We need a small radio-driven carrier on four wheels, walked alongside by one person. Estates, relief teams and rescue stores keep asking our dealers for something to take water, batteries and medical boxes down tracks where a pickup won't go. Make it a cheap, honest workhorse. Cost matters more than finish. We expect about 300 a year, and dealers must be able to repair it with hand tools and catalogue spares.

It carries 80 kg on a normal day and 100 kg at most, on an open deck no higher than 600 mm, with room for two standard 600 x 400 crates side by side. Any tie-down must take a 500 N pull. It travels in a van, so keep it within 1.2 m wide, 1.5 m long and 150 kg empty. It has to turn round on a 2 m path, do 6 km/h, take short 20 degree slopes fully loaded and stay parked there with the power off. Give me 10 km on rough tracks per charge. Dealers want the 48 V, 1.6 kW class. It needs 130 mm under the belly, will wade 200 mm of water, and will get driven off 150 mm kerbs with a full load. Expect rain, mud and 40 °C. It must stop when the radio drops out, have a stop button that doesn't rely on software, and be pushable when dead.

We have what most small special-vehicle builders have: welding, turning, milling, sheet work, a woodshop with a router, and paint. Our regular suppliers do castings, forgings, moulded and formed plastics, laminates, profiles, rubber, spun and pressed metal, and circuit boards.

**Design reasoning**

The drive depends on the weight, so I start there. My first budget is 116 kg empty: 50 kg of panels and 66 kg of drives, wheels and fittings. Such budgets grow, so I size the drive for 132 kg empty, which is 232 kg or 2,276 N with the full load. Rolling on earth at about 8% takes 20 N m a side on a 450 mm tyre. A 20 degree slope adds 2,276 N x sin 20° x 0.225 m / 2 = 88 N m, so the climb needs about 107 N m a side.

**Turning on a 2 m path**

A steered front axle is the obvious choice. With a 796 mm wheelbase, a 942 mm track and 35 degrees of lock, its outer front wheel runs on a circle of about 3.6 m. That fails. Driving the two sides against each other turns the carrier on the spot. The furthest tyre corner is 821 mm from the centre, so it sweeps 1.64 m and needs no linkage.

The price is scrub. The torque per side is about 216 N m times the friction coefficient (2,276 N x 398 mm / 942 mm x 0.225 m), or 150 N m on dry tarmac at 0.7. This sets the peak torque.

The 1.6 kW could be four wheel motors or one 800 W motor a side. With four, a wheel that carries most of the weight on rough ground has only a quarter of the torque. With both wheels of a side chained to one motor, the loaded wheel can use that side's whole torque. I take two motors. Each gives 2.55 N m at 3,000 rpm. A 30:1 planetary gearbox and 15 to 19 tooth sprockets make 38:1, so at 91% efficiency a side has 88 N m rated. The controllers' 40 A limit allows twice that, 176 N m. Top speed is 79 rpm, or 6.7 km/h.

**A box that is also the chassis**

A steel frame with a sheet skin is the usual answer. The hull has about 3.2 m² of panel, so 1.5 mm steel skin alone weighs 37 kg, and it still needs a frame because it is thin. It would also shield aerials mounted inside. Plywood 18 mm thick is some sixty times stiffer in bending than that sheet. It takes screws anywhere and needs no tooling at 300 a year. I use it for the whole hull, with 21 mm side walls because they carry the outer bearings.

Panels are sawn with mitred edges where the nose folds, then drilled and grooved on the router. Grooves 4 mm deep in the floor locate the inner walls, ribs and battery cradles. Glue carries the joints, and 32 sawn aluminium angles hold them while it sets.

I leave out suspension. At walking pace, foam-filled tyres do enough and can't puncture. The ride is hard, and a wheel will lift on uneven ground.

**Chains in their own bays**

An inner wall on each side makes a 121 mm bay for chains and shafts, which keeps grease away from the electrics. The motors lie back to back in the middle. Each gearbox flange drops into a close notch in the inner wall, which takes weight, torque and the chains' direct pull; four M8 bolts hold it in and keep that pull from tilting it.

On each side, one 80-link 08B-1 chain runs forward and one back. If one wheel takes the whole peak, the pull is 176 N m / 38.6 mm = 4.6 kN, against a breaking load of 17.8 kN. The gearbox maker must confirm that pull 61 mm out on the output shaft. Each chain has an idler on a draw bolt.

Each wheel has its own 25 mm stub shaft in two flanged bearings 139 mm apart, with the sprocket between them. For the kerb I estimate twelve times the standing load, about 7 kN on one wheel. The tyre's centre is 108 mm outside the outer bearing's centre, so 7 kN x 108 mm / 1,534 mm³ gives 490 MPa there, and about 520 MPa where the sprocket's keyway begins. Mild steel would bend. I choose 42CrMo4, bought quenched and tempered, at 750 MPa. The outer bearing sees about 12 kN, above its static rating of some 7.8 kN. A bigger bearing means a thicker shaft, stepped down for hub and sprocket, so I drew the common size and made it easy to change: with circlip and grub screws released, the shaft draws out through the side. But kerbs are everyday use here, so the outer bearing must go up to a 35 mm bore, rated at about 15 kN static. That makes the shaft dearer, and its wider opening eats into the wading margin. It also reaches some 9 mm further into the bay and pushes the sprockets inward, where the motors' have only 4 mm free before the gearbox. Chain lines, shaft steps and seals have to be laid out again for it.

Rims are spun in halves from 1.5 mm steel, because a filled tyre can't be levered over a one-piece rim. Spinning suits 2,400 halves a year without press tools.

**The lid carries the load**

The deck is an 18 mm lid that rests on two ribs and closes on a foam gasket. The longest bay, from the rear rib to the hinges, is 447 mm. Even 1,000 N on a line across its middle gives only 2.7 MPa. Two toggle latches hold the front, hinges hold the tail, and gas springs keep it upright.

Four 28 x 2 mm aluminium rails take the lashings. A 500 N pull at mid-span of a side rail gives 72 MPa. Their eight feet are moulded in glass-filled nylon: 2,400 a year justifies a mould, and one shape serves every corner.

**Power, air and stopping**

A 48 V, 25 Ah battery sits in the front bay, and controllers and contactor sit on an aluminium plate in the rear bay. The main lead is 10 mm² behind a 100 A fuse; each controller has a 40 A fuse. Cables cross the ribs through grommets, the motors' leads through the openings for their cooling air, and all keep out of the chain bays. Two fans draw 80 m³/h past controllers and motors.

Each motor has a spring-applied brake of 4 N m, or 152 N m at the wheels. The stop button is wired in the 12 V feed of the contactor coil and both brakes. For pushing, a handle at the tail lifts the brakes by cable. One that locks, left out on a slope, would let the carrier run away even with the stop button pressed. So mine is sprung, and stands inside a bow of bent steel strip: the palm pushes on the bow while the fingers squeeze the handle toward it, and the brakes set as soon as it's let go.

**Assembly and service**

Floor, walls and nose come first, then outer bearings and shafts while the hull is open. The inner walls pass over the shaft ends. Ribs, motors, chains and guards follow, then electrics, wheels and lid. A wheel comes off with four M10 screws.

**Check against the brief**

- Payload of 100 kg: met for deck bending, 2.7 MPa against over 10 MPa for even softwood plywood, and standing wheel load, 58 kg on a tyre rated at 150 kg.
- Crates: met. There is 630 x 976 mm between the rail feet for 600 x 800 mm. Four bolt heads stand 4 mm proud near the tail, so the crates go forward.
- Deck height: met, 510 mm against 600 mm.
- Tie-down of 500 N: the tube holds, 72 MPa against a yield of about 170 MPa; feet, lashing clips and lid to be tested.
- Size: met, 1,070 mm wide and about 1,330 mm long from the lamps to the push grip, against 1,200 and 1,500 mm.
- Mass: 116 kg budgeted and 132 kg allowed for, against 150 kg; to be weighed.
- Turning: met for space, 1.64 m of the 2 m. On tarmac it needs peak torque, so long spins will heat the motors, and friction above 0.8 will stall them. How long a spin they stand has to be worked out.
- Speed: met, 6.7 km/h at rated motor speed against 6 km/h.
- Slope of 20 degrees: 107 N m is above the rated 88 but below the 176 peak, so short climbs only; motor heating and the gearbox's peak rating to be confirmed. Parking: 152 N m held against 88 needed. The brakes act through the chains, so a broken chain leaves its wheel unbraked. The other three may slide on loose ground, so two wheel chocks must be packed with each carrier, for parking on slopes; they aren't in the model yet.
- Range of 10 km: about 51 Wh/km at the wheels, or 720 Wh at 70% efficiency, from 1,200 Wh. To be tested.
- Clearance: 150 mm against 130 mm, but on unloaded tyres. It isn't shown that a full load squashes them by less than 20 mm; that is to be measured.
- Wading 200 mm: the shaft openings start just above that. The bigger bearings' openings and the tyres' squash under load can use up that margin, so shaft seals, joints and drain valves are to be tested. The loaded waterline must be worked out first, and any shaft seal below it must be a type made for immersion.
- Kerb of 150 mm: missed for the bearings, which may dent. The shaft stays below yield on my estimate, but repeated drops could crack it at keyway or shoulder, so the new shaft's fatigue life must be worked out; shaft, bigger bearings, rims, tyres and side walls are to be tested.
- 48 V and 1.6 kW: met.
- Heat, rain and mud: to be tested. I expect the cooling air to warm by 17 K at rated power.
- Stop button and pushing: provided. The brakes are off only while the handle is squeezed, and it sits just 400 mm above the ground, so whoever pushes has to stoop. Handle and grip must move higher before release; how hard a squeeze two brakes need is to be tested. The stop on radio loss is to be tested.
- Repair: hand tools and catalogue bearings, chains and sprockets, but the deck must be unloaded to get inside. Shafts, hubs and rims are our own parts, so we must stock them for dealers.
- Cost: not costed; parts and labour have to be priced at 300 a year.

The model that follows still has the 25 mm outer bearings and the low handle and grip, and they hold up its release.

design.py (build123d, millimetres) builds the pieces and their assembly, and ends with product, the parts list, where each made piece names the folder of its shop programs. Its other words: bodies: what moves as one, the first standing still; joins: how the copies of a body hold; joints: a tree, each at 0 in the pose drawn; stops: copies that meet at the end of a range; loops: pins that close a linkage; couples: gears, screws, belts and cables; rolls: how it runs on the floor; cables: drawn only; order: each copy with the way it comes from, and how far; show: about six seconds of the product at work; along: threaded on before the wire is fixed; carries: the load of its use; yearly: how many are made in a year; spec: the ratings, loads, sizes and flows of such a product; drives: what moves each axis; tools: tool points with their payload. Part 1 of 4:

FILE: design.py
"""Four-wheeled plywood cargo carrier: skid steering, two 800 W gearmotors, four chains. The nose points to -y, its left side is +x."""
import math

from build123d import *


# ---------------------------------------------------------------- hull
CLEARANCE = 150
HULL_W = 800
DECK_L = 1140  # from the deck's front edge, y = 0, to the tail
DECK_Z = 510
NOSE_L = 114
STRIP_TOP, STRIP_LOW = 368, 297  # the upright lamp strip; the lower nose runs back from it at 45 degrees
PLY, SIDE_PLY = 18, 21
LID_GAP = 1
WALL_X = HULL_W / 2
INSIDE_X = WALL_X - SIDE_PLY
FLOOR_Z = CLEARANCE + PLY
FLOOR_Y = STRIP_LOW - CLEARANCE - NOSE_L
TAIL_Y = DECK_L - PLY
LID_Z = DECK_Z - PLY
NOSE_ANGLE = math.degrees(math.atan2(DECK_Z - STRIP_TOP, NOSE_L))
CHIN_ANGLE = 45
UPPER_L = math.hypot(DECK_Z - STRIP_TOP, NOSE_L)
STRIP_L = STRIP_TOP - STRIP_LOW
LOWER_L = (STRIP_LOW - CLEARANCE) * math.sqrt(2)
# each mitre halves the turn between its two panels
MITRE_DECK, MITRE_BROW, MITRE_CHIN = NOSE_ANGLE / 2, (90 - NOSE_ANGLE) / 2, CHIN_ANGLE / 2

# ---------------------------------------------------------------- wheels
TYRE_D, TYRE_W, TREAD_PITCHES, TREAD_H = 450, 128, 36, 11
TRACK, WHEELBASE, FRONT_Y = 942, 796, 152
AXLE_Z = TYRE_D / 2
REAR_Y = FRONT_Y + WHEELBASE
MID_Y = FRONT_Y + WHEELBASE / 2
RIM_D, RIM_T = 242, 1.5
BEAD_D, BEAD_W, BEAD_GRIP = 203.2, 92, 1.2  # 8 inch bead seat, the width between the flanges
DISH_D, DISH_X, DISH_FLAT, DISH_STEP = 182, 484, 150, 4  # the bottom of the rim, the plane where its halves meet, and the ring round the flat
RIM_BORE, WHEEL_PCD, WHEEL_SCREW = 70, 110, 10  # 4 x 110 wheel pattern
RIM_STUD, RIM_STUD_L, RIM_STUD_PCD, RIM_STUD_HOLE = 6, 20, 120, 8  # weld studs on the back of the outer half keep the wheel shut when it is off its hub

# ---------------------------------------------------------------- rails, latches, lamps
RAIL_D, RAIL_H = 28, 60
RAIL_WALL, FOOT_SOCKET = 2, 20
FOOT_W, FOOT_BASE, FOOT_L = 36, 40, 76
FOOT_BOLT, FOOT_SEAT = 8, 15  # the bolt, and the height of its seat
END_RAIL_L, END_RAIL_Y = 566, 64  # over the feet; from each end of the deck
SIDE_RAIL_L, SIDE_RAIL_X, SIDE_RAIL_Y = 724, 333, 232
LATCH_X, LATCH_S = 330, 54  # the lever's pivot lies LATCH_S down the slope
LEVER_W, LEVER_L, LATCH_T, LATCH_PIVOT_H, LATCH_PIN = 41, 121, 2, 14, 6
BAIL_D, BAIL_W, BAIL_E, BAIL_H = 6, 60, 17, 10  # wire, width over it, its pivot behind the lever's and above the panel
KEEPER_W, KEEPER_L, KEEPER_T, HOOK_W, HOOK_S = 42, 99, 2.5, 32, 15
KEEPER_HOLES = (26, 55, 84)
LAMP_PITCH, LAMP_D = 247, 56
LAMP_NECK = 28  # thread M28 x 1.5
FOOT_HEEL, FOOT_KNEE, FOOT_DRAFT, FOOT_WALL = 17, 24, 1.5, 3  # the heel lies FOOT_HEEL behind the bolt
FOOT_POCKET = (26, 25, 11)
KEEPER_SCREW, KEEPER_HOLE = 4.5, 6
HOOK_R, HOOK_CURL, KEEPER_LIFT = 3.2, 170, 0.5
LEVER_OPEN, BAIL_OPEN = 120, 220
BAND_W, BAND_T = 12, 2  # the lashing clips on the side rails

# ---------------------------------------------------------------- inside the hull
INNER_X, INNER_TOP, INNER_Y = 240, 365, 45  # inboard face, top edge and front end of the inner walls
BAY_X, INNER_END = INNER_X + PLY, 2 * MID_Y - INNER_Y
GROOVE, GROOVE_PLAY, ROUTER_R = 4, 0.2, 4  # floor grooves that locate walls, ribs and cradles
RIB_YS = (MID_Y - 140, MID_Y + 140)
WINDOW_W, WINDOW_Z, WINDOW_H = 380, 292, 150  # the ribs' windows; a heat shield shuts the front one, a baffle the rear one
BAFFLE_W, BAFFLE_H, BAFFLE_T, SHIELD_T, BAFFLE_EDGE = 400, 164, 2, 1, 10
NOZZLE_X, NOZZLE_W, NOZZLE_H = 120, 90, 44  # the cooling air and the leads reach each motor through these
CABLE_XS, CABLE_Z, CABLE_HOLE = (-150, 0, 150), 420, 24
LEDGE_H, GASKET_GAP, GASKET_T, GASKET_W = 30, 6.7, 10, 12  # the shut lid squeezes the foam by a third
LEDGE_Z = LID_Z - GASKET_GAP
LEDGE_Y0, LEDGE_Y1, GASKET_Y = 26.5, TAIL_Y - PLY, 14
FRONT_LEDGE_END, FRONT_LEDGE_SCREW = 55, 38  # down the slope
SIDE_LEDGE_HOLES, END_LEDGE_HOLES = (-480, -210, 210, 480), (-280, 0, 280)
ANGLE_LEG, ANGLE_T, ANGLE_L, SHORT_ANGLE_L, ANGLE_GAUGE, ANGLE_PITCH, ANGLE_HOLE = 30, 3, 80, 36, 18, 50, 5.5  # angle 30 x 30 x 3
SCREW_D, SCREW_L, LEDGE_SCREW_L = 4.8, 16, 32
DRAIN_D = 12
DRAINS = [(x, y) for x in (-290, 290) for y in (70, MID_Y + 120)] + [(0, y) for y in (70, MID_Y, TAIL_Y - 50)]
HINGE_X, HINGE_L, HINGE_T, HINGE_KNUCKLE, HINGE_LEAF = 150, 100, 3, 12, 72
HINGE_Y, HINGE_Z = DECK_L + HINGE_KNUCKLE / 2, DECK_Z + HINGE_KNUCKLE / 2
HINGE_GAUGE, HINGE_PITCH, HINGE_SCREW = 42, 34, 5  # the screws: from the pin, and along it
LID_OPEN = 90  # two gas springs carry the lid from 26 degrees on, and hold it open with 72 N m
SPRING_X, SPRING_ARM, SPRING_DROP, STUD_HOLE = 195, 150, 142, 6.5  # the brackets' heels; the lid's ball before the hinge, the rib's ball below it
SPRING_TOP, SPRING_FOOT = (HINGE_Y - SPRING_ARM, LID_Z - ANGLE_GAUGE), (RIB_YS[1] + PLY / 2 + ANGLE_GAUGE, HINGE_Z - SPRING_DROP)
SPRING_SHUT = math.dist(SPRING_TOP, SPRING_FOOT)
SPRING_OPEN = (Vector(0, -SPRING_ARM, SPRING_TOP[1] - HINGE_Z).rotate(Axis.X, -LID_OPEN) + (0, HINGE_Y - SPRING_FOOT[0], SPRING_DROP)).length
SPRING_ROD, SPRING_TUBE, SPRING_BODY, SPRING_GUIDE, SPRING_END, SOCKET_HEAD = 8, 18, 242, 12, 20, 16  # gas spring 8/18, 485 long
BALL_D, BALL_RISE, BALL_THREAD, BALL_THREAD_L = 10, 11, 6, 12.5
BRACKET_BOLT, BRACKET_WASHER_T = 5, 1.2  # the brackets are bolted through lid and rib
PANEL_Z, PANEL_W, PANEL_H, PANEL_LAP, PANEL_T = 398, 264, 84, 26, 2  # window for the switches in the tail
SWITCH_PITCH, STOP_D, SOCKET_D, RELEASE_D, ISOLATOR_D = 64, 22, 20, 20, 48
STOP_X, SOCKET_X, RELEASE_X, ISOLATOR_X = ((k - 1.5) * SWITCH_PITCH for k in range(4))
GRIP_W, GRIP_T, GRIP_L, GRIP_H, GRIP_FOOT = 28, 4, 104, 60, 24  # the palm pushes on this bow while the fingers squeeze the brakes' handle toward it; GRIP_L is clear between its legs
# Two fans draw 80 m3/h in at the tail. The air passes the controllers, meets the motors at 3 m/s and leaves by the right wall, 17 K warmer at rated power.
VENT_X, VENT_Z, VENT_S, VENT_T, VENT_HOLE, MAT_D, MAT_T = 180, 298, 90, 12, 76, 84, 5
OUTLET_YS, OUTLET_Z = (MID_Y - 46, MID_Y + 46), 411
INSERT_D, INSERT_L, INSERT_PILOT = 8, 10, 6  # each vent is screwed into inserts, and comes off from outside
FAN_S, FAN_T, FAN_PITCH, FAN_FLANGE, FAN_BORE, FAN_HUB, FAN_ARM = 80, 38, 71.5, 4, 76.4, 35, 3  # 80 mm fan

# ---------------------------------------------------------------- drive
SHAFT_D, SHAFT_X0, SHAFT_X1, SHOULDER_D, COLLAR_D = 25, 200, 485, 30, 34  # 42CrMo4 as sold, quenched and tempered: 490 MPa of its 750 in a loaded drop of 150
KEY_W, KEY_H, KEY_DEPTH, KEY_TOP, SPROCKET_KEY_L, HUB_KEY_L, MOTOR_KEY_L = 8, 7, 4, 15.8, 28, 40, 56  # DIN 6885 8 x 7
HUB_X, HUB_END, HUB_D, SPIGOT_D, FLANGE_T, FLANGE_ARM = 440, 486, 42, RIM_BORE - 0.4, 10, 28
HUB_SEAT = DISH_X - RIM_T
HUB_KEY_X = (HUB_X + HUB_END) / 2
END_SCREW, END_THREAD, END_WASHER_D, END_WASHER_T = 10, 24, 34, 5  # the screw is tightened to 25 N m
UNIT_L, UNIT_W, UNIT_BOLTS, UNIT_FLANGE, UNIT_H, UNIT_RING_D, UNIT_RING = 130, 68, 99, 14, 27, 33.7, (1.7, 35.8)  # UCFL205
UNIT_BOLT, UNIT_HOLE, GRUB, GRUB_Z, GRUB_ANGLES = 12, 16, 6, 31, (-60, 60)
UNIT_BOLT_L, UNIT_WASHER_T = 60, 2.5  # a washer under head and nut spans the sleeve's hole; the bolts are tightened to 25 N m
SLEEVE_L, SLEEVE_WALL = 32, 1.25  # a spring sleeve round each bolt dowels housing, wall and plate together, and takes the shear
SEAL_D, SEAL_W, SEAL_BORE, SEAL_PLATE_T, BACKING_T, SHAFT_HOLE = 38, 6, 32, 3, 3, 40  # V-ring V-30A: it turns with the shaft, and its lip runs on the plate's face
# The outer bearing's ring locates each shaft both ways: the shoulder lies against its outer end; sprocket, spacer and circlip against its inner end.
SHOULDER_X, RING_X, COLLAR_X = INSIDE_X - UNIT_RING[0], INSIDE_X - UNIT_RING[1], WALL_X + SEAL_PLATE_T + SEAL_W
CHAIN_P, CHAIN_LINKS, ROLLER_D, CHAIN_INNER, CHAIN_MID, CHAIN_PIN, CHAIN_W, CHAIN_H = 12.7, 80, 8.51, 7.75, 11.3, 4.45, 17, 11.8  # ISO 08B-1
MOTOR_TEETH, WHEEL_TEETH, IDLER_TEETH, TOOTH_W, SPROCKET_L, SPROCKET_SCREW_Z = 15, 19, 14, 7.2, 28, 14
KEY_TURN = 82
SPROCKET_HUBS = {MOTOR_TEETH: 45, WHEEL_TEETH: 60}
SPACER_D, SPACER_WALL, SPACER_L = 30, 2, SPROCKET_L - 0.2  # sprocket and spacer change places between front and rear
CIRCLIP_T, CIRCLIP_GROOVE, CIRCLIP_SLOT = 1.2, 23.9, 1.3  # DIN 471 25 x 1.2
STACK_X, CIRCLIP_X = RING_X - SPROCKET_L, RING_X - 2 * SPROCKET_L  # where sprocket and spacer meet, and the circlip's outer face
FRONT_CHAIN_X, REAR_CHAIN_X = STACK_X + TOOTH_W / 2, CIRCLIP_X + TOOTH_W / 2
SPROCKET_MID = (SPROCKET_L - TOOTH_W) / 2
MOTOR_Z = 245  # low enough that a new chain closes with slack, which its idler takes up
MOTOR_KEY_X = REAR_CHAIN_X + TOOTH_W / 2 + 1
GEAR_RATIO, MOTOR_RPM, MOTOR_W, MOTOR_PEAK, EFFICIENCY = 30, 3000, 800, 2, 0.91  # peak: the controllers' 40 A against 20 A rated
RATIO = GEAR_RATIO * WHEEL_TEETH / MOTOR_TEETH
WHEEL_TORQUE = MOTOR_W / (MOTOR_RPM * math.pi / 30) * RATIO * EFFICIENCY
GEAR_FLANGE, GEAR_PILOT, GEAR_PCD, GEAR_L, MOTOR_D, MOTOR_L, BRAKE_L, OUTPUT_L = 110, 80, 130, 85, 108, 105, 35, 67
YOKE_Z, YOKE_ARM, YOKE_PIN, YOKE_SWING, RELEASE_STROKE = -GEAR_L - MOTOR_L - 18, 100, 6, 10, 35  # the brakes' hand levers, and the pull that draws them together
MOUNT_T, MOUNT_W, MOUNT_H, MOUNT_BOLT, MOUNT_NUT_HOLE, MOUNT_WASHER_T = 4, 188, 112, 8, 10.5, 1.5
MOUNT_BOLTS = [(y, z) for y in (-80, 80) for z in (-40, 40)]  # tightened to 6 N m, which is 6 MPa on the plywood
NOTCH_W, NOTCH_MOUTH, NOTCH_R, NOTCH_Z = GEAR_FLANGE + 0.4, 124, 8, MOTOR_Z - GEAR_FLANGE / 2  # the gearbox's flange sits in the notch, which takes weight, torque and chain pull
# Each chain has its own idler, drawn up by a bolt between two nuts. It backs off to let a new chain be closed, and rises to take up 3 % of wear.
HANGER_LEG, HANGER_T, HANGER_L, HANGER_Z, HANGER_GAUGE, HANGER_PITCH, HANGER_BOLT = 40, 5, 70, 390, 24, 44, 8  # angle 40 x 40 x 5, bolted through the rib
IDLER_Y, IDLER_BOLT, DRAW_BOLT, DRAW_BOLT_L, JAM_NUT_H = RIB_YS[1] - MID_Y + PLY / 2 + HANGER_GAUGE, 12, 10, 110, 5  # from the motor's axis
IDLER_W, IDLER_WASHER_T = 22, 2.5  # a washer on each side of the bearing keeps the fork clear of the chain's connecting link
FORK_T, FORK_W, FORK_GAP, FORK_TAIL, FORK_REACH = 4, 30, IDLER_W + 2 * IDLER_WASHER_T, 14, 46  # its legs reach FORK_TAIL below the idler's axle, its bridge lies FORK_REACH above
GUARD_T, GUARD_R, GUARD_GAP, TRACK_W, TRACK_DEPTH = 2, 12, 0.5, 3, 4  # a track in the side wall carries each guard's outer edge
GUARD_W = INSIDE_X + TRACK_DEPTH - 1 - INNER_X
GUARD_X, GUARD_SCREW_X = INNER_X + GUARD_W / 2, INNER_X + PLY / 2
GUARD_START, MID_GUARD_END = RIB_YS[1] - MID_Y + PLY / 2 + 1, RIB_YS[1] - MID_Y - PLY / 2 - 1  # from the motor's axis, like the screws
GUARD_SCREWS = (100, 207, 447)

# ---------------------------------------------------------------- electrics
BATTERY, BATTERY_Y, BATTERY_Z = (320, 170, 130), 215, FLOOR_Z + 36
CRADLE_YS, CRADLE_HORN, CRADLE_H = (BATTERY_Y - 50, BATTERY_Y + 50), 28, 86
STRAP_X, STRAP_W, STRAP_T, STRAP_SLOT_Z = 90, 25, 1.5, FLOOR_Z + 16
FUSE_X, FUSE_Z, FUSE_STUDS, FUSE_HOLES, FUSE_BLOCK_H = 72, 410, 52, 84, 24
PLATE_W, PLATE_Y0, PLATE_Y1, PLATE_T, PLATE_Z, PLATE_FOOT = 390, 730, 1080, 2, FLOOR_Z + 24, 24
PLATE_SCREW_X = 125
CONTROLLER, CONTROLLER_X, CONTROLLER_Y, CONTROLLER_HOLES = (80, 140, 45), 150, 820, 156
BUS_YS, BUS_STUD, BUS, BUS_HOLES = (762, 794), 12, (92, 26, 38), 104  # the controllers' fuses, and the minus busbar
TAP_X, TAP_Y = 150, 965  # the converter's fuse
CONTACTOR_Y, CONTACTOR_D, CONTACTOR_H, CONTACTOR_HOLES = 846, 50, 72, 68
BOX, BOX_Y, BOX_WALL, BOX_HOLES, BOX_COVER = (200, 150, 70), 1000, 3, 220, 8
GLAND_XS, GLAND_Z, GLAND_BORE = (-65, -39, -13, 13, 39, 65), 48, 6
BOARD, BOARD_Y, BOARD_Z, BOARD_HOLES, BOARD_ROW = (170, 76, 1.6), 975, 11, (160, 40), 27
MODULE_X, MODULE_Y = 48, 1048
CONVERTER, CONVERTER_HOLES, RECEIVER = (46, 36, 20), 56, (40, 24, 14)
CONVERTER_X, CONVERTER_LEADS = 158, 10  # beside the enclosure, where the power plate and the fans' air cool it; the pitch of its leads
JUNCTION_S, JUNCTION_HOLES = 110, 56
JUNCTION, LAMP_BACK, CLIP_REACH, CLIP_H, STUD_H, FUSE_H, GLAND_L, SWITCH_DEEP, STOP_DEEP, RELEASE_DEEP = (42, 34, 24), 34, 12, 5, 12, 18, 19, 36, 47, 56
AERIAL, AERIAL_XS, AERIAL_Z, AERIAL_S, COAX_YS = (14, 70, 6), (-290, -200), 405, 110, (MODULE_Y + 7, MODULE_Y - 11)  # on the tail and on the upper nose, behind plain plywood
PLUG, CHARGE_X, CONTACTOR_STUD = (36, 16, 46), -45, 14
CONTROLLER_SOCKETS, CONTROLLER_PLUG = ((0, 46, 18), (0, 16, 12)), 14  # phases and sensors: x, y and diameter
CONTROLLER_PORTS, PORT_Z, PORT_OUT = (*BUS_YS, 872), 30, 6  # plus, minus and signals

# ---------------------------------------------------------------- the load
CASE, CASE_X, CASE_YS, CASE_SEAM, CASE_CATCH = (200, 370, 322), 172, (368, 785), 284, 105
CAN, CAN_X, CAN_Y, CAN_SHOULDER, CAN_GROOVES = (190, 650, 362), -194, 552, 268, (-170, 0, 170)
CAN_GROOVE = 26
NET_FOLD, CORD_D, HITCH_XS, HITCH_YS = 0.07, 9, (-153, 182), (503, 578)
NET_ROWS = [(81, -12, 60, 84, 130), (84, -12, 160, 30, 168), (95, -12, 226, 8, 200), (120, -12, 270, 0, 238), (150, -20, 250, 0, 270), (164, -22, 170, 0, 288), (200, -22, 146, 0, 322), (255, -22, 146, 0, 348), (320, -22, 146, 0, 350),
            (410, -22, 146, 0, 368), (505, -22, 146, 0, 354), (610, -22, 146, 0, 372), (720, -22, 146, 0, 358), (790, -20, 146, 0, 382), (850, -18, 146, 0, 390), (900, -18, 146, 10, 378), (930, -18, 120, 40, 350), (945, -18, 60, 110, 290)]  # y, x, width, underside, top


# ================================================================ where everything stands
def frame(origin, z, x):
    return Plane(origin=origin, x_dir=x, z_dir=z).location


def facet(y, z, angle):
    """A panel between the side walls: its outer face starts at y, z and runs on round the hull; its own z points inward."""
    a = math.radians(angle)
    return frame((0, y, z), (0, math.sin(a), -math.cos(a)), (1, 0, 0))


def axle(side, y, z, turn=0):
    """On an axis across the hull: z points outward from the middle, x is turned from the tail upward."""
    return frame((0, y, z), (side, 0, 0), (0, math.cos(math.radians(turn)), math.sin(math.radians(turn))))


def corner(origin, a, b):
    """An angle connector with its heel at origin and its legs along a and b."""
    return frame(origin, Vector(a).cross(Vector(b)), a)


def angle_screws(offsets):
    return [p for z in offsets for p in (frame((ANGLE_GAUGE, ANGLE_T, z), (0, 1, 0), (0, 0, 1)), frame((ANGLE_T, ANGLE_GAUGE, z), (1, 0, 0), (0, 0, 1)))]


def pitch_radius(teeth):
    return CHAIN_P / 2 / math.sin(math.pi / teeth)


def chain_way(idler_z):
    """A chain's way over motor, idler and wheel, seen with the motor at the origin and the wheel toward +x.
    For each sprocket: centre, teeth, the angle at which the chain meets it, and the pitches round it and on to the next."""
    sprockets = [(Vector(0, 0), MOTOR_TEETH), (Vector(IDLER_Y, idler_z), IDLER_TEETH), (Vector(WHEELBASE / 2, AXLE_Z - MOTOR_Z), WHEEL_TEETH)]
    angles, runs = [], []
    for (a, m), (b, n) in zip(sprockets, sprockets[1:] + sprockets[:1]):
        span = b - a
        lean = math.acos((pitch_radius(m) - pitch_radius(n)) / span.length)
        angles.append(math.degrees(math.atan2(span.Y, span.X) + lean))
        runs.append(span.length * math.sin(lean) / CHAIN_P)
    return [(centre, teeth, angles[k - 1], (angles[k - 1] - angles[k]) % 360 * teeth / 360, runs[k]) for k, (centre, teeth) in enumerate(sprockets)]


def pitches(way):
    return sum(wrap + run for centre, teeth, meets, wrap, run in way)


IDLER_Z = min((tenths / 10 for tenths in range(400)), key=lambda z: abs(pitches(chain_way(z)) - CHAIN_LINKS))  # above the motor's axis, with a new chain
CHAIN_WAY = chain_way(IDLER_Z)
CHAIN_START = (CHAIN_WAY[0][2] - 90) % 360 * MOTOR_TEETH / 360  # a roller lies over the motor's key


def gap_turn(k, y):
    """How the k-th sprocket of the chain toward y stands: a tooth gap under the roller that is nearest to KEY_TURN."""
    centre, teeth, meets = CHAIN_WAY[k][:3]
    roller = meets - (CHAIN_START - pitches(CHAIN_WAY[:k])) * 360 / teeth
    return KEY_TURN + math.remainder((180 - roller if y < MID_Y else roller) - KEY_TURN, 360 / teeth)


def up(z):
    return Pos(0, 0, z)


def down(z):
    return Pos(0, 0, z) * Rot(180, 0, 0)


SIDES = (1, -1)  # left, right
STATIONS = [(s, y) for s in SIDES for y in (FRONT_Y, REAR_Y)]
LID, UPPER, STRIP = facet(DECK_L, DECK_Z, 0), facet(0, DECK_Z, NOSE_ANGLE), facet(-NOSE_L, STRIP_TOP, 90)
LOWER, FLOOR, TAIL = facet(-NOSE_L, STRIP_LOW, 90 + CHIN_ANGLE), facet(FLOOR_Y, CLEARANCE, 180), facet(DECK_L, CLEARANCE, 270)
WHEELS = [axle(s, y, AXLE_Z, gap_turn(2, y)) for s, y in STATIONS]
AXLES = [axle(s, y, AXLE_Z) for s, y in STATIONS]
MOTORS = [axle(s, MID_Y, MOTOR_Z) * up(BAY_X) for s in SIDES]
OUTPUTS = [axle(s, MID_Y, MOTOR_Z, 90) for s in SIDES]
CHAINS = [(s, e, x) for s in SIDES for e, x in ((-1, FRONT_CHAIN_X), (1, REAR_CHAIN_X))]  # side, way along y, and chain line
WHEEL_SPROCKETS = [up(x) for s, e, x in CHAINS]
IDLERS = [axle(s, MID_Y + e * IDLER_Y, MOTOR_Z + IDLER_Z, 90) * up(x) for s, e, x in CHAINS]
DRAW_BOLTS = [frame((s * x, MID_Y + e * IDLER_Y, 0), (0, 0, 1), (0, 1, 0)) for s, e, x in CHAINS]
BRIDGE_Z = MOTOR_Z + IDLER_Z + FORK_REACH
HANGERS = [corner((s * (FRONT_CHAIN_X + REAR_CHAIN_X) / 2, MID_Y + e * (IDLER_Y - HANGER_GAUGE), HANGER_Z), (0, e, 0), (0, 0, 1)) for s, e, x in CHAINS]
HANGER_BOLTS = [frame((HANGER_T, HANGER_GAUGE, e * HANGER_PITCH / 2), (1, 0, 0), (0, 0, 1)) for e in SIDES]
HANGER_EYES = [frame((HANGER_GAUGE, HANGER_T, e * SPROCKET_L / 2), (0, 1, 0), (0, 0, 1)) for e in SIDES]  # one for each chain line
YOKES = [o * up(BAY_X + YOKE_Z) for o in OUTPUTS]
BAFFLES = [frame((0, y + e * PLY / 2, WINDOW_Z), (0, e, 0), (-e, 0, 0)) for y, e in zip(RIB_YS, SIDES)]  # on the ribs' faces toward the motors
BAFFLE_SCREWS = [(s * (BAFFLE_W / 2 - BAFFLE_EDGE), e * (BAFFLE_H / 2 - BAFFLE_EDGE)) for s in SIDES for e in SIDES]
RIM_STUDS = PolarLocations(RIM_STUD_PCD / 2, 4, 45).locations
LATCHES = [UPPER * frame((s * LATCH_X, LATCH_S, 0), (0, 0, -1), (0, -1, 0)) for s in SIDES]
HINGES = [Pos(s * HINGE_X, HINGE_Y, HINGE_Z) for s in SIDES]
HINGE_FACE = HINGE_T - HINGE_KNUCKLE / 2
HINGE_HOLES = [[turn * Pos(x, way * HINGE_GAUGE, HINGE_FACE) for x in (-HINGE_PITCH, 0, HINGE_PITCH)] for turn, way in ((Rot(-90, 0, 0), 1), (Rot(0, 0, 0), -1))]  # in the tail, in the lid
RAILS = {"End rail": [Pos(0, y, DECK_Z) for y in (END_RAIL_Y, DECK_L - END_RAIL_Y)],
         "Side rail": [Pos(s * SIDE_RAIL_X, SIDE_RAIL_Y + SIDE_RAIL_L / 2, DECK_Z) * Rot(0, 0, 90) for s in SIDES]}
FEET = [p * Rot(0, 0, turn) * Pos(FOOT_HEEL - length / 2, 0, 0) for name, length in (("End rail", END_RAIL_L), ("Side rail", SIDE_RAIL_L)) for p in RAILS[name] for turn in (0, 180)]
BOLT_ROW = [Pos(x, 0, 0) for x in (-UNIT_BOLTS / 2, UNIT_BOLTS / 2)]
PLATE = Pos(0, 0, PLATE_Z)
SWITCHES = frame((0, TAIL_Y, PANEL_Z), (0, 1, 0), (1, 0, 0))  # the switch panel's outer face
BRACKETS = [corner((s * SPRING_X, y, z), (s, 0, 0), away) for y, z, away in ((SPRING_TOP[0], LID_Z, (0, 0, -1)), (RIB_YS[1] + PLY / 2, SPRING_FOOT[1], (0, 1, 0))) for s in SIDES]  # on the lid, on the rib
BRACKET_HOLES, BRACKET_STUD = angle_screws((-ANGLE_PITCH / 2, ANGLE_PITCH / 2))[::2], angle_screws((0,))[1]
SPRING_ENDS = [frame((s * (SPRING_X + ANGLE_T), *a), (s, 0, 0), (0, b[0] - a[0], b[1] - a[1])) for a, b in ((SPRING_TOP, SPRING_FOOT), (SPRING_FOOT, SPRING_TOP)) for s in SIDES]
VENTS = [frame((s * VENT_X, DECK_L, VENT_Z), (0, 1, 0), (-1, 0, 0)) for s in SIDES] + [frame((-WALL_X, y, OUTLET_Z), (-1, 0, 0), (0, -1, 0)) for y in OUTLET_YS]  # in, and out
FANS = [v * up(-PLY - FAN_T) * Rot(0, 0, 45) for v in VENTS[:2]]  # turned, so that their screws miss the vents' nuts
FAN_HOLES = [Pos(s * FAN_PITCH / 2, e * FAN_PITCH / 2, 0) for s in SIDES for e in SIDES]
PLATE_HOLES = ([(s * CONTROLLER_X, CONTROLLER_Y + e * CONTROLLER_HOLES / 2) for s in SIDES for e in SIDES] + [(s * BUS_HOLES / 2, y) for y in BUS_YS for s in SIDES]
               + [(s * CONTACTOR_HOLES / 2, CONTACTOR_Y) for s in SIDES] + [(s * BOX_HOLES / 2, BOX_Y) for s in SIDES] + [(TAP_X, TAP_Y + e * FUSE_HOLES / 2) for e in SIDES]
               + [(CONVERTER_X + s * CONVERTER_HOLES / 2, MODULE_Y) for s in SIDES])
PLATE_SCREWS = [(s * PLATE_SCREW_X, y) for s in SIDES for y in (PLATE_Y0 - PLATE_FOOT / 2 - 1, PLATE_Y1 + PLATE_FOOT / 2 + 1)]
PANEL_SCREWS = [(s * (PANEL_W + PANEL_LAP + 4) / 2, e * PANEL_H / 3) for s in SIDES for e in SIDES]
GRIP_SCREWS = [(x, s * GRIP_W / 4) for x in (GRIP_FOOT / 3, GRIP_L + GRIP_FOOT * 5 / 3) for s in SIDES]
BOX_CORNERS = [(s * (BOX[0] / 2 - 7), e * (BOX[1] / 2 - 7)) for s in SIDES for e in SIDES]
BOARD_POSTS = [(s * BOARD_HOLES[0] / 2, e * BOARD_HOLES[1] / 2) for s in SIDES for e in SIDES]
BOX_GLANDS = ([frame((x, -BOX[1] / 2, GLAND_Z), (0, -1, 0), (1, 0, 0)) for x in GLAND_XS]
              + [frame((0, BOX[1] / 2, GLAND_Z), (0, 1, 0), (1, 0, 0)), frame((BOX[0] / 2, MODULE_Y - BOX_Y, GLAND_Z), (1, 0, 0), (0, 1, 0))]
              + [frame((-BOX[0] / 2, y - BOX_Y, GLAND_Z), (-1, 0, 0), (0, 0, 1)) for y in COAX_YS])
BOX_POSTS = [(x, y + BOARD_Y - BOX_Y) for x, y in BOARD_POSTS]
ENCLOSURE = Pos(0, BOX_Y, PLATE_Z)
CLIPS = [frame((s * INNER_X, y, INNER_TOP - 30), (-s, 0, 0), (0, 0, 1)) for s, ys in ((-1, (110, 270, 850, 980)), (1, (850, 980))) for y in ys]
SIDE_HITCHES = [Pos(s * SIDE_RAIL_X, y, DECK_Z + RAIL_H) * Rot(0, 0, 90 * s) for s in SIDES for y in HITCH_YS]

AT = {  # the places of every piece's copies
    "Floor": [FLOOR], "Lower nose": [LOWER], "Lamp strip": [STRIP], "Upper nose": [UPPER], "Tail": [TAIL], "Lid": [LID],
    "Left wall": [frame((WALL_X, 0, 0), (-1, 0, 0), (0, -1, 0))], "Right wall": [frame((-WALL_X, 0, 0), (1, 0, 0), (0, 1, 0))],
    "Inner wall": [frame((x, 0, 0), (1, 0, 0), (0, 1, 0)) for x in (INNER_X, -BAY_X)],
    "Rib": [frame((0, y + PLY / 2, 0), (0, -1, 0), (1, 0, 0)) for y in RIB_YS],
    "Battery cradle": [frame((0, y + PLY / 2, 0), (0, -1, 0), (1, 0, 0)) for y in CRADLE_YS],
    "Side ledge": [frame((s * INSIDE_X, (LEDGE_Y0 + LEDGE_Y1) / 2, LEDGE_Z - LEDGE_H / 2), (-s, 0, 0), (0, 1, 0)) for s in SIDES],
    "Tail ledge": [TAIL * Pos(0, LEDGE_Z - CLEARANCE - LEDGE_H / 2, PLY)], "Front ledge": [UPPER * up(PLY)],
    "Side gasket": [Pos(s * (INSIDE_X - PLY / 2), (GASKET_Y + TAIL_Y - 4) / 2, LEDGE_Z) for s in SIDES],
    "End gasket": [Pos(0, y, LEDGE_Z) for y in (GASKET_Y + GASKET_W / 2, TAIL_Y - 4 - GASKET_W / 2)],
    "Drain valve": [Pos(x, y, FLOOR_Z) for x, y in DRAINS], "Heat shield": BAFFLES[:1], "Air baffle": BAFFLES[1:],
    "Baffle screw": [b * Pos(x, y, t) for b, t in zip(BAFFLES, (SHIELD_T, BAFFLE_T)) for x, y in BAFFLE_SCREWS],
    # angles: side walls to floor (6), inner walls (4), ribs and cradles to floor (4), ribs to side walls (4), tail (4), lower and upper nose (4), ribs to inner walls (4)
    "Angle": [*[corner((s * INSIDE_X, y, FLOOR_Z), (-s, 0, 0), (0, 0, 1)) for s in SIDES for y in (MID_Y - 285, MID_Y, MID_Y + 285)],
              *[corner((s * INNER_X, y, FLOOR_Z), (-s, 0, 0), (0, 0, 1)) for s in SIDES for y in (MID_Y - 215, MID_Y + 265)],
              *[corner((0, y + e * PLY / 2, FLOOR_Z), (0, e, 0), (0, 0, 1)) for y, e in (*zip(RIB_YS, SIDES), *zip(CRADLE_YS, SIDES[::-1]))],
              *[corner((s * INSIDE_X, y + e * PLY / 2, INNER_TOP + 48), (-s, 0, 0), (0, e, 0)) for s in SIDES for y, e in zip(RIB_YS, SIDES)],
              *[corner((s * (INSIDE_X + BAY_X) / 2, TAIL_Y, FLOOR_Z), (0, -1, 0), (0, 0, 1)) for s in SIDES],
              *[corner((s * INSIDE_X, TAIL_Y, INNER_TOP + 40), (-s, 0, 0), (0, -1, 0)) for s in SIDES],
              *[panel * corner((s * INSIDE_X, along, PLY), (-s, 0, 0), (0, 0, 1)) for panel, along in ((LOWER, LOWER_L / 2), (UPPER, 110)) for s in SIDES],
              *[corner((s * INNER_X, y - e * PLY / 2, INNER_TOP - ANGLE_L), (-s, 0, 0), (0, -e, 0)) for s in SIDES for y, e in zip(RIB_YS, SIDES)]],
    "Short angle": [STRIP * corner((s * INSIDE_X, STRIP_L / 2, PLY), (-s, 0, 0), (0, 0, 1)) for s in SIDES],
    # running gear
    "Bearing housing": [a * down(x) for x in (INSIDE_X, INNER_X) for a in AXLES],
    "Bearing ring": [w * down(x) for x in (INSIDE_X, INNER_X) for w in WHEELS],
    "Seal plate": [a * up(WALL_X) for a in AXLES], "Shaft seal": [w * up(WALL_X + SEAL_PLATE_T) for w in WHEELS], "Backing plate": [a * up(BAY_X) for a in AXLES],
    "Bearing sleeve": [a * b * up(x - 0.5) for x in (WALL_X + SEAL_PLATE_T, BAY_X + BACKING_T) for a in AXLES for b in BOLT_ROW],
    "Outer bearing bolt": [a * b * up(WALL_X + SEAL_PLATE_T + UNIT_WASHER_T) for a in AXLES for b in BOLT_ROW],
    "Inner bearing bolt": [a * b * up(BAY_X + BACKING_T + UNIT_WASHER_T) for a in AXLES for b in BOLT_ROW],
    "Bearing washer": [a * b * on for on in (down(INSIDE_X - UNIT_FLANGE), down(INNER_X - UNIT_FLANGE), up(WALL_X + SEAL_PLATE_T), up(BAY_X + BACKING_T)) for a in AXLES for b in BOLT_ROW],  # under the nuts, and under the heads
    "Bearing nut": [a * b * down(x - UNIT_FLANGE - UNIT_WASHER_T) for x in (INSIDE_X, INNER_X) for a in AXLES for b in BOLT_ROW],
    "Shaft": [w * up(SHAFT_X0) for w in WHEELS],
    "Wheel sprocket": [w * p for w, p in zip(WHEELS, WHEEL_SPROCKETS)],
    "Sprocket spacer": [w * (down if y < MID_Y else up)(STACK_X) for w, (s, y) in zip(WHEELS, STATIONS)], "Circlip": [w * down(CIRCLIP_X) * Rot(0, 0, 90) for w in WHEELS],
    "Sprocket key": [w * p * up(SPROCKET_MID) for w, p in zip(WHEELS, WHEEL_SPROCKETS)], "Hub key": [w * up(HUB_KEY_X) for w in WHEELS],
    "Hub boss": [w * up(HUB_X) for w in WHEELS], "Hub flange": [w * up(HUB_SEAT - FLANGE_T) for w in WHEELS],
    "End washer": [w * up(HUB_END) for w in WHEELS], "End screw": [w * up(HUB_END + END_WASHER_T) for w in WHEELS],
    "Inner rim": [w * down(DISH_X) for w in WHEELS], "Outer rim": [w * up(DISH_X) for w in WHEELS],
    "Tyre": [axle(1, y, AXLE_Z) * up(s * TRACK / 2) for s, y in STATIONS],
    "Rim stud": [w * p * down(DISH_X) for w in WHEELS for p in RIM_STUDS], "Rim nut": [w * p * down(HUB_SEAT) for w in WHEELS for p in RIM_STUDS],
    "Wheel washer": [w * p * up(DISH_X + RIM_T) for w in WHEELS for p in PolarLocations(WHEEL_PCD / 2, 4)],
    # gearmotors and chains
    "Gearbox": MOTORS, "Motor stator": MOTORS, "Motor rotor": MOTORS, "Motor brake": MOTORS, "Brake lever": YOKES, "Gearbox output": [o * up(BAY_X) for o in OUTPUTS],
    "Motor mount": [frame((s * BAY_X, MID_Y, MOTOR_Z), (s, 0, 0), (0, 0, 1)) for s in SIDES],
    "Gearbox screw": [m * p * up(MOUNT_T) for m in MOTORS for p in PolarLocations(GEAR_PCD / 2, 4, 45)],
    **{f"Mount {part}": [axle(s, MID_Y + y, MOTOR_Z + z) * on for s in SIDES for y, z in MOUNT_BOLTS]
       for part, on in (("bolt", down(INNER_X - MOUNT_WASHER_T)), ("washer", down(INNER_X)), ("nut", up(BAY_X + MOUNT_T)))},
    "Motor key": [o * up(MOTOR_KEY_X) for o in OUTPUTS],
    "Motor sprocket": [o * down(x) for o in OUTPUTS for x in (FRONT_CHAIN_X, REAR_CHAIN_X)],
    "Chain": [frame((s * x, MID_Y, MOTOR_Z), (e, 0, 0), (0, e, 0)) for s, e, x in CHAINS],
    "Idler": [p * Rot(0, 0, s * (gap_turn(1, y) - 90)) for p, (s, y) in zip(IDLERS, STATIONS)], "Idler ring": IDLERS,
    "Idler washer": [p * on for p in IDLERS for on in (up(IDLER_W / 2), down(-IDLER_W / 2))],
    "Idler fork": [p * Pos(-FORK_TAIL, 0, -FORK_GAP / 2 - FORK_T) for p in IDLERS],
    "Idler bolt": [p * down(-FORK_GAP / 2 - FORK_T) for p in IDLERS], "Idler nut": [p * up(FORK_GAP / 2 + FORK_T) for p in IDLERS],
    "Draw bolt": [p * down(BRIDGE_Z) for p in DRAW_BOLTS], "Draw nut": [p * up(HANGER_Z + HANGER_T) for p in DRAW_BOLTS],
    "Jam nut": [p * on for on in (up(BRIDGE_Z + FORK_T), down(HANGER_Z)) for p in DRAW_BOLTS],
    "Idler hanger": HANGERS, **{f"Hanger {part}": [h * p * on for h in HANGERS for p in HANGER_BOLTS]
                                for part, on in (("bolt", up(0)), ("washer", down(-HANGER_T - PLY)), ("nut", down(-HANGER_T - PLY - 2)))},
    "Chain guard": [frame((s * GUARD_X, MID_Y + e * GUARD_START, INNER_TOP), (0, 0, 1), (0, e, 0)) for s in SIDES for e in SIDES],
    "Motor guard": [frame((s * GUARD_X, MID_Y, INNER_TOP), (0, 0, 1), (s, 0, 0)) for s in SIDES],
    "Guard screw": [Pos(s * GUARD_SCREW_X, MID_Y + e * y, INNER_TOP + GUARD_T) for s in SIDES for e in SIDES for y in GUARD_SCREWS],
    # lid
    "Rail foot": FEET, **{name: [p * up(RAIL_H) for p in places] for name, places in RAILS.items()},
    "Foot bolt": [f * up(FOOT_SEAT + 2) for f in FEET], "Foot washer": [f * up(FOOT_SEAT) for f in FEET],
    "Lid washer": [f * down(-PLY) for f in FEET], "Foot nut": [f * down(-PLY - 2) for f in FEET],
    "Keeper": [frame((s * LATCH_X, KEEPER_L, DECK_Z), (0, 0, 1), (0, -1, 0)) for s in SIDES],
    "Latch base": LATCHES, "Latch lever": LATCHES, "Latch bail": LATCHES, "Hinge leaf": HINGES, "Hinge flap": HINGES,
    "Hinge screw": [h * p for holes in HINGE_HOLES for h in HINGES for p in holes],
    "Spring bracket": BRACKETS, **{f"Bracket {part}": [b * p * on for b in BRACKETS for p in BRACKET_HOLES]
                                   for part, on in (("nut", up(0)), ("washer", down(-ANGLE_T - PLY)), ("bolt", down(-ANGLE_T - PLY - BRACKET_WASHER_T)))},
    "Gas spring tube": SPRING_ENDS[:2], "Gas spring rod": SPRING_ENDS[2:], "Ball stud": SPRING_ENDS, "Stud nut": [p * down(-ANGLE_T) for p in SPRING_ENDS],
    # electrics
    "Lamp": [STRIP * Pos(x, STRIP_L / 2, 0) * down(0) for x in (-LAMP_PITCH, 0, LAMP_PITCH)],
    "Lamp junction": [LOWER * Pos(0, JUNCTION_S, PLY)], "Cable clip": CLIPS,
    "Battery": [Pos(0, BATTERY_Y, BATTERY_Z)], "Battery plug": [Pos(0, BATTERY_Y + 30, BATTERY_Z + BATTERY[2])], "Battery strap": [Pos(s * STRAP_X, BATTERY_Y, 0) for s in SIDES],
    "Main fuse": [frame((FUSE_X, RIB_YS[0] - PLY / 2, FUSE_Z), (0, -1, 0), (1, 0, 0))],
    "Charge fuse": [frame((-FUSE_X, RIB_YS[0] - PLY / 2, FUSE_Z), (0, -1, 0), (1, 0, 0))], "Converter fuse": [PLATE * Pos(TAP_X, TAP_Y, 0) * Rot(0, 0, 90)],
    "Grommet": [frame((x, y, CABLE_Z), (0, 1, 0), (1, 0, 0)) for y in RIB_YS for x in CABLE_XS],
    "Power plate": [Pos(0, PLATE_Y0 - PLATE_FOOT, FLOOR_Z) * Rot(0, 0, 90)],
    "Clinch nut": [PLATE * Pos(x, y, 0) * down(-PLATE_T) for x, y in PLATE_HOLES], "Plate screw": [PLATE * Pos(x, y, 4) for x, y in PLATE_HOLES],
    "Controller": [PLATE * Pos(s * CONTROLLER_X, CONTROLLER_Y, 0) for s in SIDES],
    "Controller fuses": [PLATE * Pos(0, BUS_YS[0], 0)], "Busbar": [PLATE * Pos(0, BUS_YS[1], 0)], "Contactor": [PLATE * Pos(0, CONTACTOR_Y, 0)],
    "Enclosure": [ENCLOSURE], "Enclosure cover": [ENCLOSURE * up(BOX[2])], "Gland": [ENCLOSURE * g for g in BOX_GLANDS],
    "Cover screw": [ENCLOSURE * Pos(x, y, BOX[2] + BOX_COVER) for x, y in BOX_CORNERS],
    "Mixer board": [Pos(0, BOARD_Y, PLATE_Z + BOARD_Z)],
    "Board screw": [Pos(x, BOARD_Y + y, PLATE_Z + BOARD_Z + BOARD[2]) for x, y in BOARD_POSTS],
    "Converter": [PLATE * Pos(CONVERTER_X, MODULE_Y, 0)], "Receiver": [Pos(-MODULE_X, MODULE_Y, PLATE_Z + BOX_WALL)],
    "Aerial": [TAIL * Pos(AERIAL_XS[0], AERIAL_Z - CLEARANCE, PLY), UPPER * Pos(AERIAL_XS[1], AERIAL_S, PLY)],
    "Switch panel": [SWITCHES * up(-PANEL_T)],
    "Push grip": [frame((RELEASE_X, DECK_L, PANEL_Z - GRIP_L / 2 - GRIP_FOOT), (0, 1, 0), (0, 0, 1))],
    **{name: [SWITCHES * Pos(x, 0, 0)] for x, names in ((STOP_X, ("Stop button", "Stop head")), (SOCKET_X, ("Charge socket",)), (RELEASE_X, ("Release guide", "Release handle")), (ISOLATOR_X, ("Isolator", "Isolator knob"))) for name in names},
    **{f"{name} nut": [SWITCHES * Pos(x, 0, 0) * down(-PANEL_T)] for name, x in (("Stop", STOP_X), ("Socket", SOCKET_X), ("Release", RELEASE_X), ("Isolator", ISOLATOR_X))},
    "Vent": VENTS, "Filter mat": VENTS[:2], "Fan frame": FANS, "Fan rotor": FANS, "Fan screw": [f * p * down(0) for f in FANS for p in FAN_HOLES],
    "Vent screw": [v * p * up(VENT_T) for v in VENTS for p in FAN_HOLES], "Vent nut": [v * p for v in VENTS for p in FAN_HOLES],
    # the load
    "Hard case": [Pos(CASE_X, y, DECK_Z) for y in CASE_YS], "Water can": [Pos(CAN_X, CAN_Y, DECK_Z)], "Net roll": [up(DECK_Z)],
    "Cord hitch": [Pos(x, y, DECK_Z + RAIL_H) for y in (END_RAIL_Y, DECK_L - END_RAIL_Y) for x in HITCH_XS], "Lashing clip": SIDE_HITCHES, "Cord knot": SIDE_HITCHES,
}
AT["Wheel screw"] = [p * up(2) for p in AT["Wheel washer"]]
AT["Grub screw"] = [r * Rot(0, 0, a) * frame((SHAFT_D / 2 + GRUB, 0, GRUB_Z), (1, 0, 0), (0, 0, 1)) for r in AT["Bearing ring"] for a in GRUB_ANGLES]
AT["Sprocket screw"] = [p * frame((SHAFT_D / 2 - KEY_DEPTH + KEY_H + GRUB, 0, SPROCKET_SCREW_Z), (1, 0, 0), (0, 0, 1)) for p in AT["Wheel sprocket"] + AT["Motor sprocket"]]
AT["Lamp lens"] = AT["Lamp"]
AT["Lamp nut"] = [p * down(-PLY) for p in AT["Lamp"]]
AT["Terminal boot"] = [p * Pos(s * x, 0, 0) for p, x in ((AT["Main fuse"][0] * up(FUSE_H), FUSE_STUDS / 2), (AT["Contactor"][0] * up(CONTACTOR_H - STUD_H), CONTACTOR_STUD),
                                                         (AT["Isolator"][0] * down(-SWITCH_DEEP), CONTACTOR_STUD)) for s in SIDES]
AT["Angle screw"] = [a * p for name, offsets in (("Angle", (-ANGLE_PITCH / 2, ANGLE_PITCH / 2)), ("Short angle", (0,))) for a in AT[name] for p in angle_screws(offsets)]
AT["Ledge screw"] = ([p * Pos(x, 0, PLY) for name, holes in (("Side ledge", SIDE_LEDGE_HOLES), ("Tail ledge", END_LEDGE_HOLES)) for p in AT[name] for x in holes]
                     + [AT["Front ledge"][0] * Pos(x, FRONT_LEDGE_SCREW, PLY) for x in END_LEDGE_HOLES])
AT["Keeper screw"] = [p * Pos(KEEPER_L - y, 0, KEEPER_T) for p in AT["Keeper"] for y in KEEPER_HOLES]
LATCH_HOLES = (-34, -62, -90)
AT["Latch screw"] = [p * Pos(x, 0, LATCH_T) for p in LATCHES for x in LATCH_HOLES]

AT["Fitting screw"] = [*[Pos(x, y, FLOOR_Z + PLATE_T) for x, y in PLATE_SCREWS], *[SWITCHES * Pos(x, y, 0) * down(-PANEL_T) for x, y in PANEL_SCREWS],
                       *[AT[name][0] * Pos(s * FUSE_HOLES / 2, 0, 3) for name in ("Main fuse", "Charge fuse") for s in SIDES], *[p * up(2) for p in CLIPS],
                       *[AT["Lamp junction"][0] * Pos(s * JUNCTION_HOLES / 2, 0, 3) for s in SIDES],
                       *[AT["Push grip"][0] * Pos(x, y, GRIP_T) for x, y in GRIP_SCREWS]]
# screws that cut their own thread in the plywood: diameter and length
WOOD_SCREWS = {**{name: (SCREW_D, SCREW_L) for name in ("Angle screw", "Latch screw", "Fitting screw")}, "Keeper screw": (KEEPER_SCREW, SCREW_L), "Hinge screw": (HINGE_SCREW, SCREW_L),
               "Ledge screw": (SCREW_D, LEDGE_SCREW_L), "Guard screw": (3.5, 19), "Baffle screw": (3.5, 16), "Fan screw": (4.2, 50)}
LOW = (Align.CENTER, Align.CENTER, Align.MIN)
HIGH = (Align.CENTER, Align.CENTER, Align.MAX)


# ================================================================ plywood
def piloted(name, blank, through=False):
    """The panel with a pilot hole for each wood screw that ends in it. A screw from the underside takes a through hole, so that one set-up drills all."""
    holes = {}
    for screw, (d, length) in WOOD_SCREWS.items():
        for place in (panel.inverse() * p for panel in AT[name] for p in AT[screw]):
            tip = (place * up(-length)).position
            if blank.is_inside(tip):
                rise = Plane(place).z_dir.Z
                deep = 3 * PLY if rise < -0.5 or through and rise > 0.5 else 0
                holes[tuple(round(v) for v in tip)[:2]] = Solid.make_cylinder(round(0.7 * d, 1) / 2, length + 1 + deep, Plane(place * up(-length - 1 - deep)))
    with BuildPart() as panel:
        add(blank)
        add(list(holes.values()), mode=Mode.SUBTRACT)
    return panel.part


def mitred(width, length, first, last):
    """A panel between the side walls, outer face down, sawn to its two mitres."""
    with BuildPart() as panel:
        with BuildSketch(Plane.YZ):
            Polygon((0, 0), (length, 0), (length - PLY * math.tan(math.radians(last)), PLY), (PLY * math.tan(math.radians(first)), PLY), align=None)
        extrude(amount=width / 2, both=True)
    return panel.part


BEVELS = {"Upper nose": (2 * INSIDE_X, UPPER_L, MITRE_DECK, MITRE_BROW), "Lamp strip": (2 * INSIDE_X, STRIP_L, MITRE_BROW, MITRE_CHIN),
          "Lower nose": (2 * INSIDE_X, LOWER_L, MITRE_CHIN, MITRE_CHIN), "Floor": (2 * INSIDE_X, TAIL_Y - FLOOR_Y, MITRE_CHIN, 0),
          "Lid": (2 * (INSIDE_X - LID_GAP), DECK_L - LID_GAP, 0, MITRE_DECK)}
CRADLE_SEAT = BATTERY[0] / 2 + 0.25
CRADLE_W = BATTERY[0] + 2 * CRADLE_HORN
# the floor's grooves, as their middle lines
GROOVES = ([((s * (INNER_X + PLY / 2), INNER_Y - FLOOR_Y), (s * (INNER_X + PLY / 2), INNER_END - FLOOR_Y)) for s in SIDES]
           + [((-INNER_X - PLY / 2, y - FLOOR_Y), (INNER_X + PLY / 2, y - FLOOR_Y)) for y in RIB_YS] + [((-CRADLE_W / 2, y - FLOOR_Y), (CRADLE_W / 2, y - FLOOR_Y)) for y in CRADLE_YS])
GROOVE_W, GROOVE_RUN_OUT = PLY + GROOVE_PLAY, 5


def make_upper_nose():
    return piloted("Upper nose", mitred(*BEVELS["Upper nose"]))


def make_lower_nose():
    return piloted("Lower nose", mitred(*BEVELS["Lower nose"]))


def make_lamp_strip():
    with BuildPart() as strip:
        add(mitred(*BEVELS["Lamp strip"]))
        with Locations((0, STRIP_L / 2)), GridLocations(LAMP_PITCH, 0, 3, 1):
            Hole(LAMP_NECK / 2 + 0.25)
    return piloted("Lamp strip", strip.part)


def make_floor():
    with BuildPart() as floor:
        add(mitred(*BEVELS["Floor"]))
        with BuildSketch(Plane.XY.offset(PLY)):
            for a, b in GROOVES:
                with Locations(Location(((a[0] + b[0]) / 2, (a[1] + b[1]) / 2), 90 * (a[0] == b[0]))):
                    RectangleRounded(math.dist(a, b) + 2 * GROOVE_RUN_OUT, GROOVE_W, ROUTER_R)
        extrude(amount=-GROOVE, mode=Mode.SUBTRACT)
        with Locations([(x, y - FLOOR_Y) for x, y in DRAINS]):
            Hole(DRAIN_D / 2)
    return piloted("Floor", floor.part)


def make_lid():
    with BuildPart() as lid:
        add(mitred(*BEVELS["Lid"]))
        with Locations([LID.inverse() * f for f in FEET]):
            Hole(FOOT_BOLT / 2 + 0.5)
        with Locations([LID.inverse() * p for p in AT["Bracket washer"][:4]]):
            Hole(ANGLE_HOLE / 2)
    return piloted("Lid", lid.part)


def make_tail():
    with BuildPart() as tail:
        with BuildSketch():
            Rectangle(2 * INSIDE_X, LID_Z - LID_GAP - CLEARANCE, align=(Align.CENTER, Align.MIN))
            with Locations((0, PANEL_Z - CLEARANCE)):
                RectangleRounded(PANEL_W, PANEL_H, 12, mode=Mode.SUBTRACT)
        extrude(amount=PLY)
        with Locations((0, VENT_Z - CLEARANCE)), GridLocations(2 * VENT_X, 0, 2, 1):
            Hole(VENT_HOLE / 2)
            with Locations(FAN_HOLES):
                Hole(INSERT_PILOT / 2)
    return piloted("Tail", tail.part)


TRACK_Y, TRACK_Z, TRACK_R = INNER_Y - GUARD_GAP - GUARD_T / 2, INNER_TOP + GUARD_T / 2, GUARD_R + GUARD_T / 2
TRACK_CORNERS = [(TRACK_Y, FLOOR_Z - 2), (TRACK_Y, TRACK_Z), (2 * MID_Y - TRACK_Y, TRACK_Z), (2 * MID_Y - TRACK_Y, FLOOR_Z - 2)]


def side_wall():
    """The right wall, inner face up: x runs to the tail, y upward."""
    with BuildPart() as wall:
        with BuildSketch():
            Polygon((0, DECK_Z), (-NOSE_L, STRIP_TOP), (-NOSE_L, STRIP_LOW), (FLOOR_Y, CLEARANCE), (DECK_L, CLEARANCE), (DECK_L, DECK_Z), align=None)
        extrude(amount=SIDE_PLY)
        with Locations((FRONT_Y, AXLE_Z), (REAR_Y, AXLE_Z)):
            Hole(SHAFT_HOLE / 2)
            with Locations(BOLT_ROW):
                Hole(UNIT_HOLE / 2)
        with BuildSketch(Plane.XY.offset(SIDE_PLY)):  # the guards' track
            with BuildLine():
                FilletPolyline(TRACK_CORNERS, radius=TRACK_R)
                offset(amount=TRACK_W / 2, side=Side.BOTH)
            make_face()
        extrude(amount=TRACK_DEPTH, dir=(0, 0, -1), mode=Mode.SUBTRACT)
    return wall.part


def make_right_wall():
    with BuildPart() as wall:
        add(side_wall())
        with Locations([(y, OUTLET_Z) for y in OUTLET_YS]):
            Hole(VENT_HOLE / 2)
            with Locations(FAN_HOLES):
                Hole(INSERT_PILOT / 2)
    return piloted("Right wall", wall.part)


def make_left_wall():
    return piloted("Left wall", mirror(side_wall(), Plane.YZ))


def make_inner_wall():
    with BuildPart() as wall:
        with BuildSketch() as outline:
            with Locations((INNER_Y, FLOOR_Z - GROOVE)):
                Rectangle(INNER_END - INNER_Y, INNER_TOP - FLOOR_Z + GROOVE, align=Align.MIN)
            fillet(outline.vertices().group_by(Axis.Y)[-1], GUARD_R)
            with Locations((MID_Y, INNER_TOP)):  # the gearmotor drops into this notch, whose mouth leads it in
                RectangleRounded(NOTCH_W, 2 * (INNER_TOP - NOTCH_Z), NOTCH_R, mode=Mode.SUBTRACT)
                Polygon(*[(s * x, z) for s in SIDES for x, z in ((NOTCH_W / 2, NOTCH_Z + GEAR_FLANGE - INNER_TOP), (NOTCH_MOUTH / 2, 0))[::s]], align=None, mode=Mode.SUBTRACT)
        extrude(amount=PLY)
        with Locations((FRONT_Y, AXLE_Z), (REAR_Y, AXLE_Z)):
            Hole(SHAFT_HOLE / 2)
            with Locations(BOLT_ROW):
                Hole(UNIT_HOLE / 2)
        with Locations([(MID_Y + y, MOTOR_Z + z) for y, z in MOUNT_BOLTS]):
            Hole(MOUNT_BOLT / 2 + 0.5)
    return piloted("Inner wall", wall.part, through=True)


def make_rib():
    """Stands between the inner walls, reaches over them to the side walls, and carries the lid."""
    notch_x, notch_z = INSIDE_X - PLY - 1, LEDGE_Z - LEDGE_H - 1
    half = [(INNER_X, FLOOR_Z - GROOVE), (INNER_X, INNER_TOP), (INSIDE_X, INNER_TOP), (INSIDE_X, notch_z), (notch_x, notch_z), (notch_x, LID_Z)]
    with BuildPart() as rib:
        with BuildSketch():
            Polygon(*half, *[(-x, z) for x, z in half[::-1]], align=None)
            with Locations([(s * x, z) for s in SIDES for x, z in (half[1], half[4])]):  # reliefs, so that square edges seat in routed corners
                Circle(6, mode=Mode.SUBTRACT)
            with Locations((0, WINDOW_Z)):
                RectangleRounded(WINDOW_W, WINDOW_H, 40, mode=Mode.SUBTRACT)
        extrude(amount=PLY)
        with Locations([(x, CABLE_Z) for x in CABLE_XS]):
            Hole(CABLE_HOLE / 2)
        with Locations([(p.position.X, p.position.Z) for p in AT["Bracket washer"][4:]]):
            Hole(ANGLE_HOLE / 2)
        with Locations([(p.position.X, p.position.Z) for p in AT["Hanger bolt"] if p.position.Y < MID_Y]):
            Hole(HANGER_BOLT / 2 + 0.5)
    return piloted("Rib", rib.part, through=True)


def make_battery_cradle():
    seat = CRADLE_SEAT
    half = [(CRADLE_W / 2, FLOOR_Z - GROOVE), (CRADLE_W / 2, FLOOR_Z + CRADLE_H), (seat + 4, FLOOR_Z + CRADLE_H), (seat, FLOOR_Z + CRADLE_H - 8), (seat, BATTERY_Z)]
    with BuildPart() as cradle:
        with BuildSketch():
            Polygon(*half, *[(-x, z) for x, z in half[::-1]], align=None)
            with Locations([(s * seat, BATTERY_Z) for s in SIDES]):
                Circle(6, mode=Mode.SUBTRACT)
            with Locations([(s * STRAP_X, STRAP_SLOT_Z) for s in SIDES]):
                SlotCenterToCenter(STRAP_W + 3, 10, mode=Mode.SUBTRACT)
        extrude(amount=PLY)
    return piloted("Battery cradle", cradle.part, through=True)


def ledge(length, holes):
    with BuildPart() as strip:
        Box(length, LEDGE_H, PLY, align=LOW)
        with Locations([(x, 0) for x in holes]):
            Hole(ANGLE_HOLE / 2)
    return strip.part


def make_side_ledge():
    return ledge(LEDGE_Y1 - LEDGE_Y0, SIDE_LEDGE_HOLES)


def make_tail_ledge():
    return ledge(2 * INSIDE_X, END_LEDGE_HOLES)


def front_ledge_edge(z):
    """How far down the slope the level top of the front ledge lies, z above the nose's inner face."""
    return (DECK_Z - LEDGE_Z - (PLY + z) * math.cos(math.radians(NOSE_ANGLE))) / math.sin(math.radians(NOSE_ANGLE))


def make_front_ledge():
    with BuildPart() as strip:
        with BuildSketch(Plane.YZ):
            Polygon((front_ledge_edge(0), 0), (FRONT_LEDGE_END, 0), (FRONT_LEDGE_END, PLY), (front_ledge_edge(PLY), PLY), align=None)
        extrude(amount=INSIDE_X, both=True)
        with Locations([(x, FRONT_LEDGE_SCREW) for x in END_LEDGE_HOLES]):
            Hole(ANGLE_HOLE / 2)
    return strip.part


def make_side_gasket():
    with BuildPart() as gasket:
        Box(GASKET_W, TAIL_Y - 4 - GASKET_Y - 2 * GASKET_W, GASKET_T, align=LOW)
    return gasket.part


def make_end_gasket():
    with BuildPart() as gasket:
        Box(2 * INSIDE_X - PLY + GASKET_W, GASKET_W, GASKET_T, align=LOW)
    return gasket.part


def make_drain_valve():
    """A duckbill, which lies wholly inside the floor."""
    r, deep = DRAIN_D / 2, PLY - 1
    with BuildPart() as valve:
        add(turned((0, -deep), (r - 1, -deep), (r - 1, -7), (r + 0.15, -6), (r + 0.15, 0), (r + 3, 0), (r + 3, 1), (r - 2, 1), (r - 2, -6), (0, 3 - deep)))
        with BuildSketch(Plane.XZ):
            Polygon((1, -deep), (r, -deep), (r, -6), align=None)
            mirror(about=Plane.YZ)
        extrude(amount=r, both=True, mode=Mode.SUBTRACT)
    return valve.part
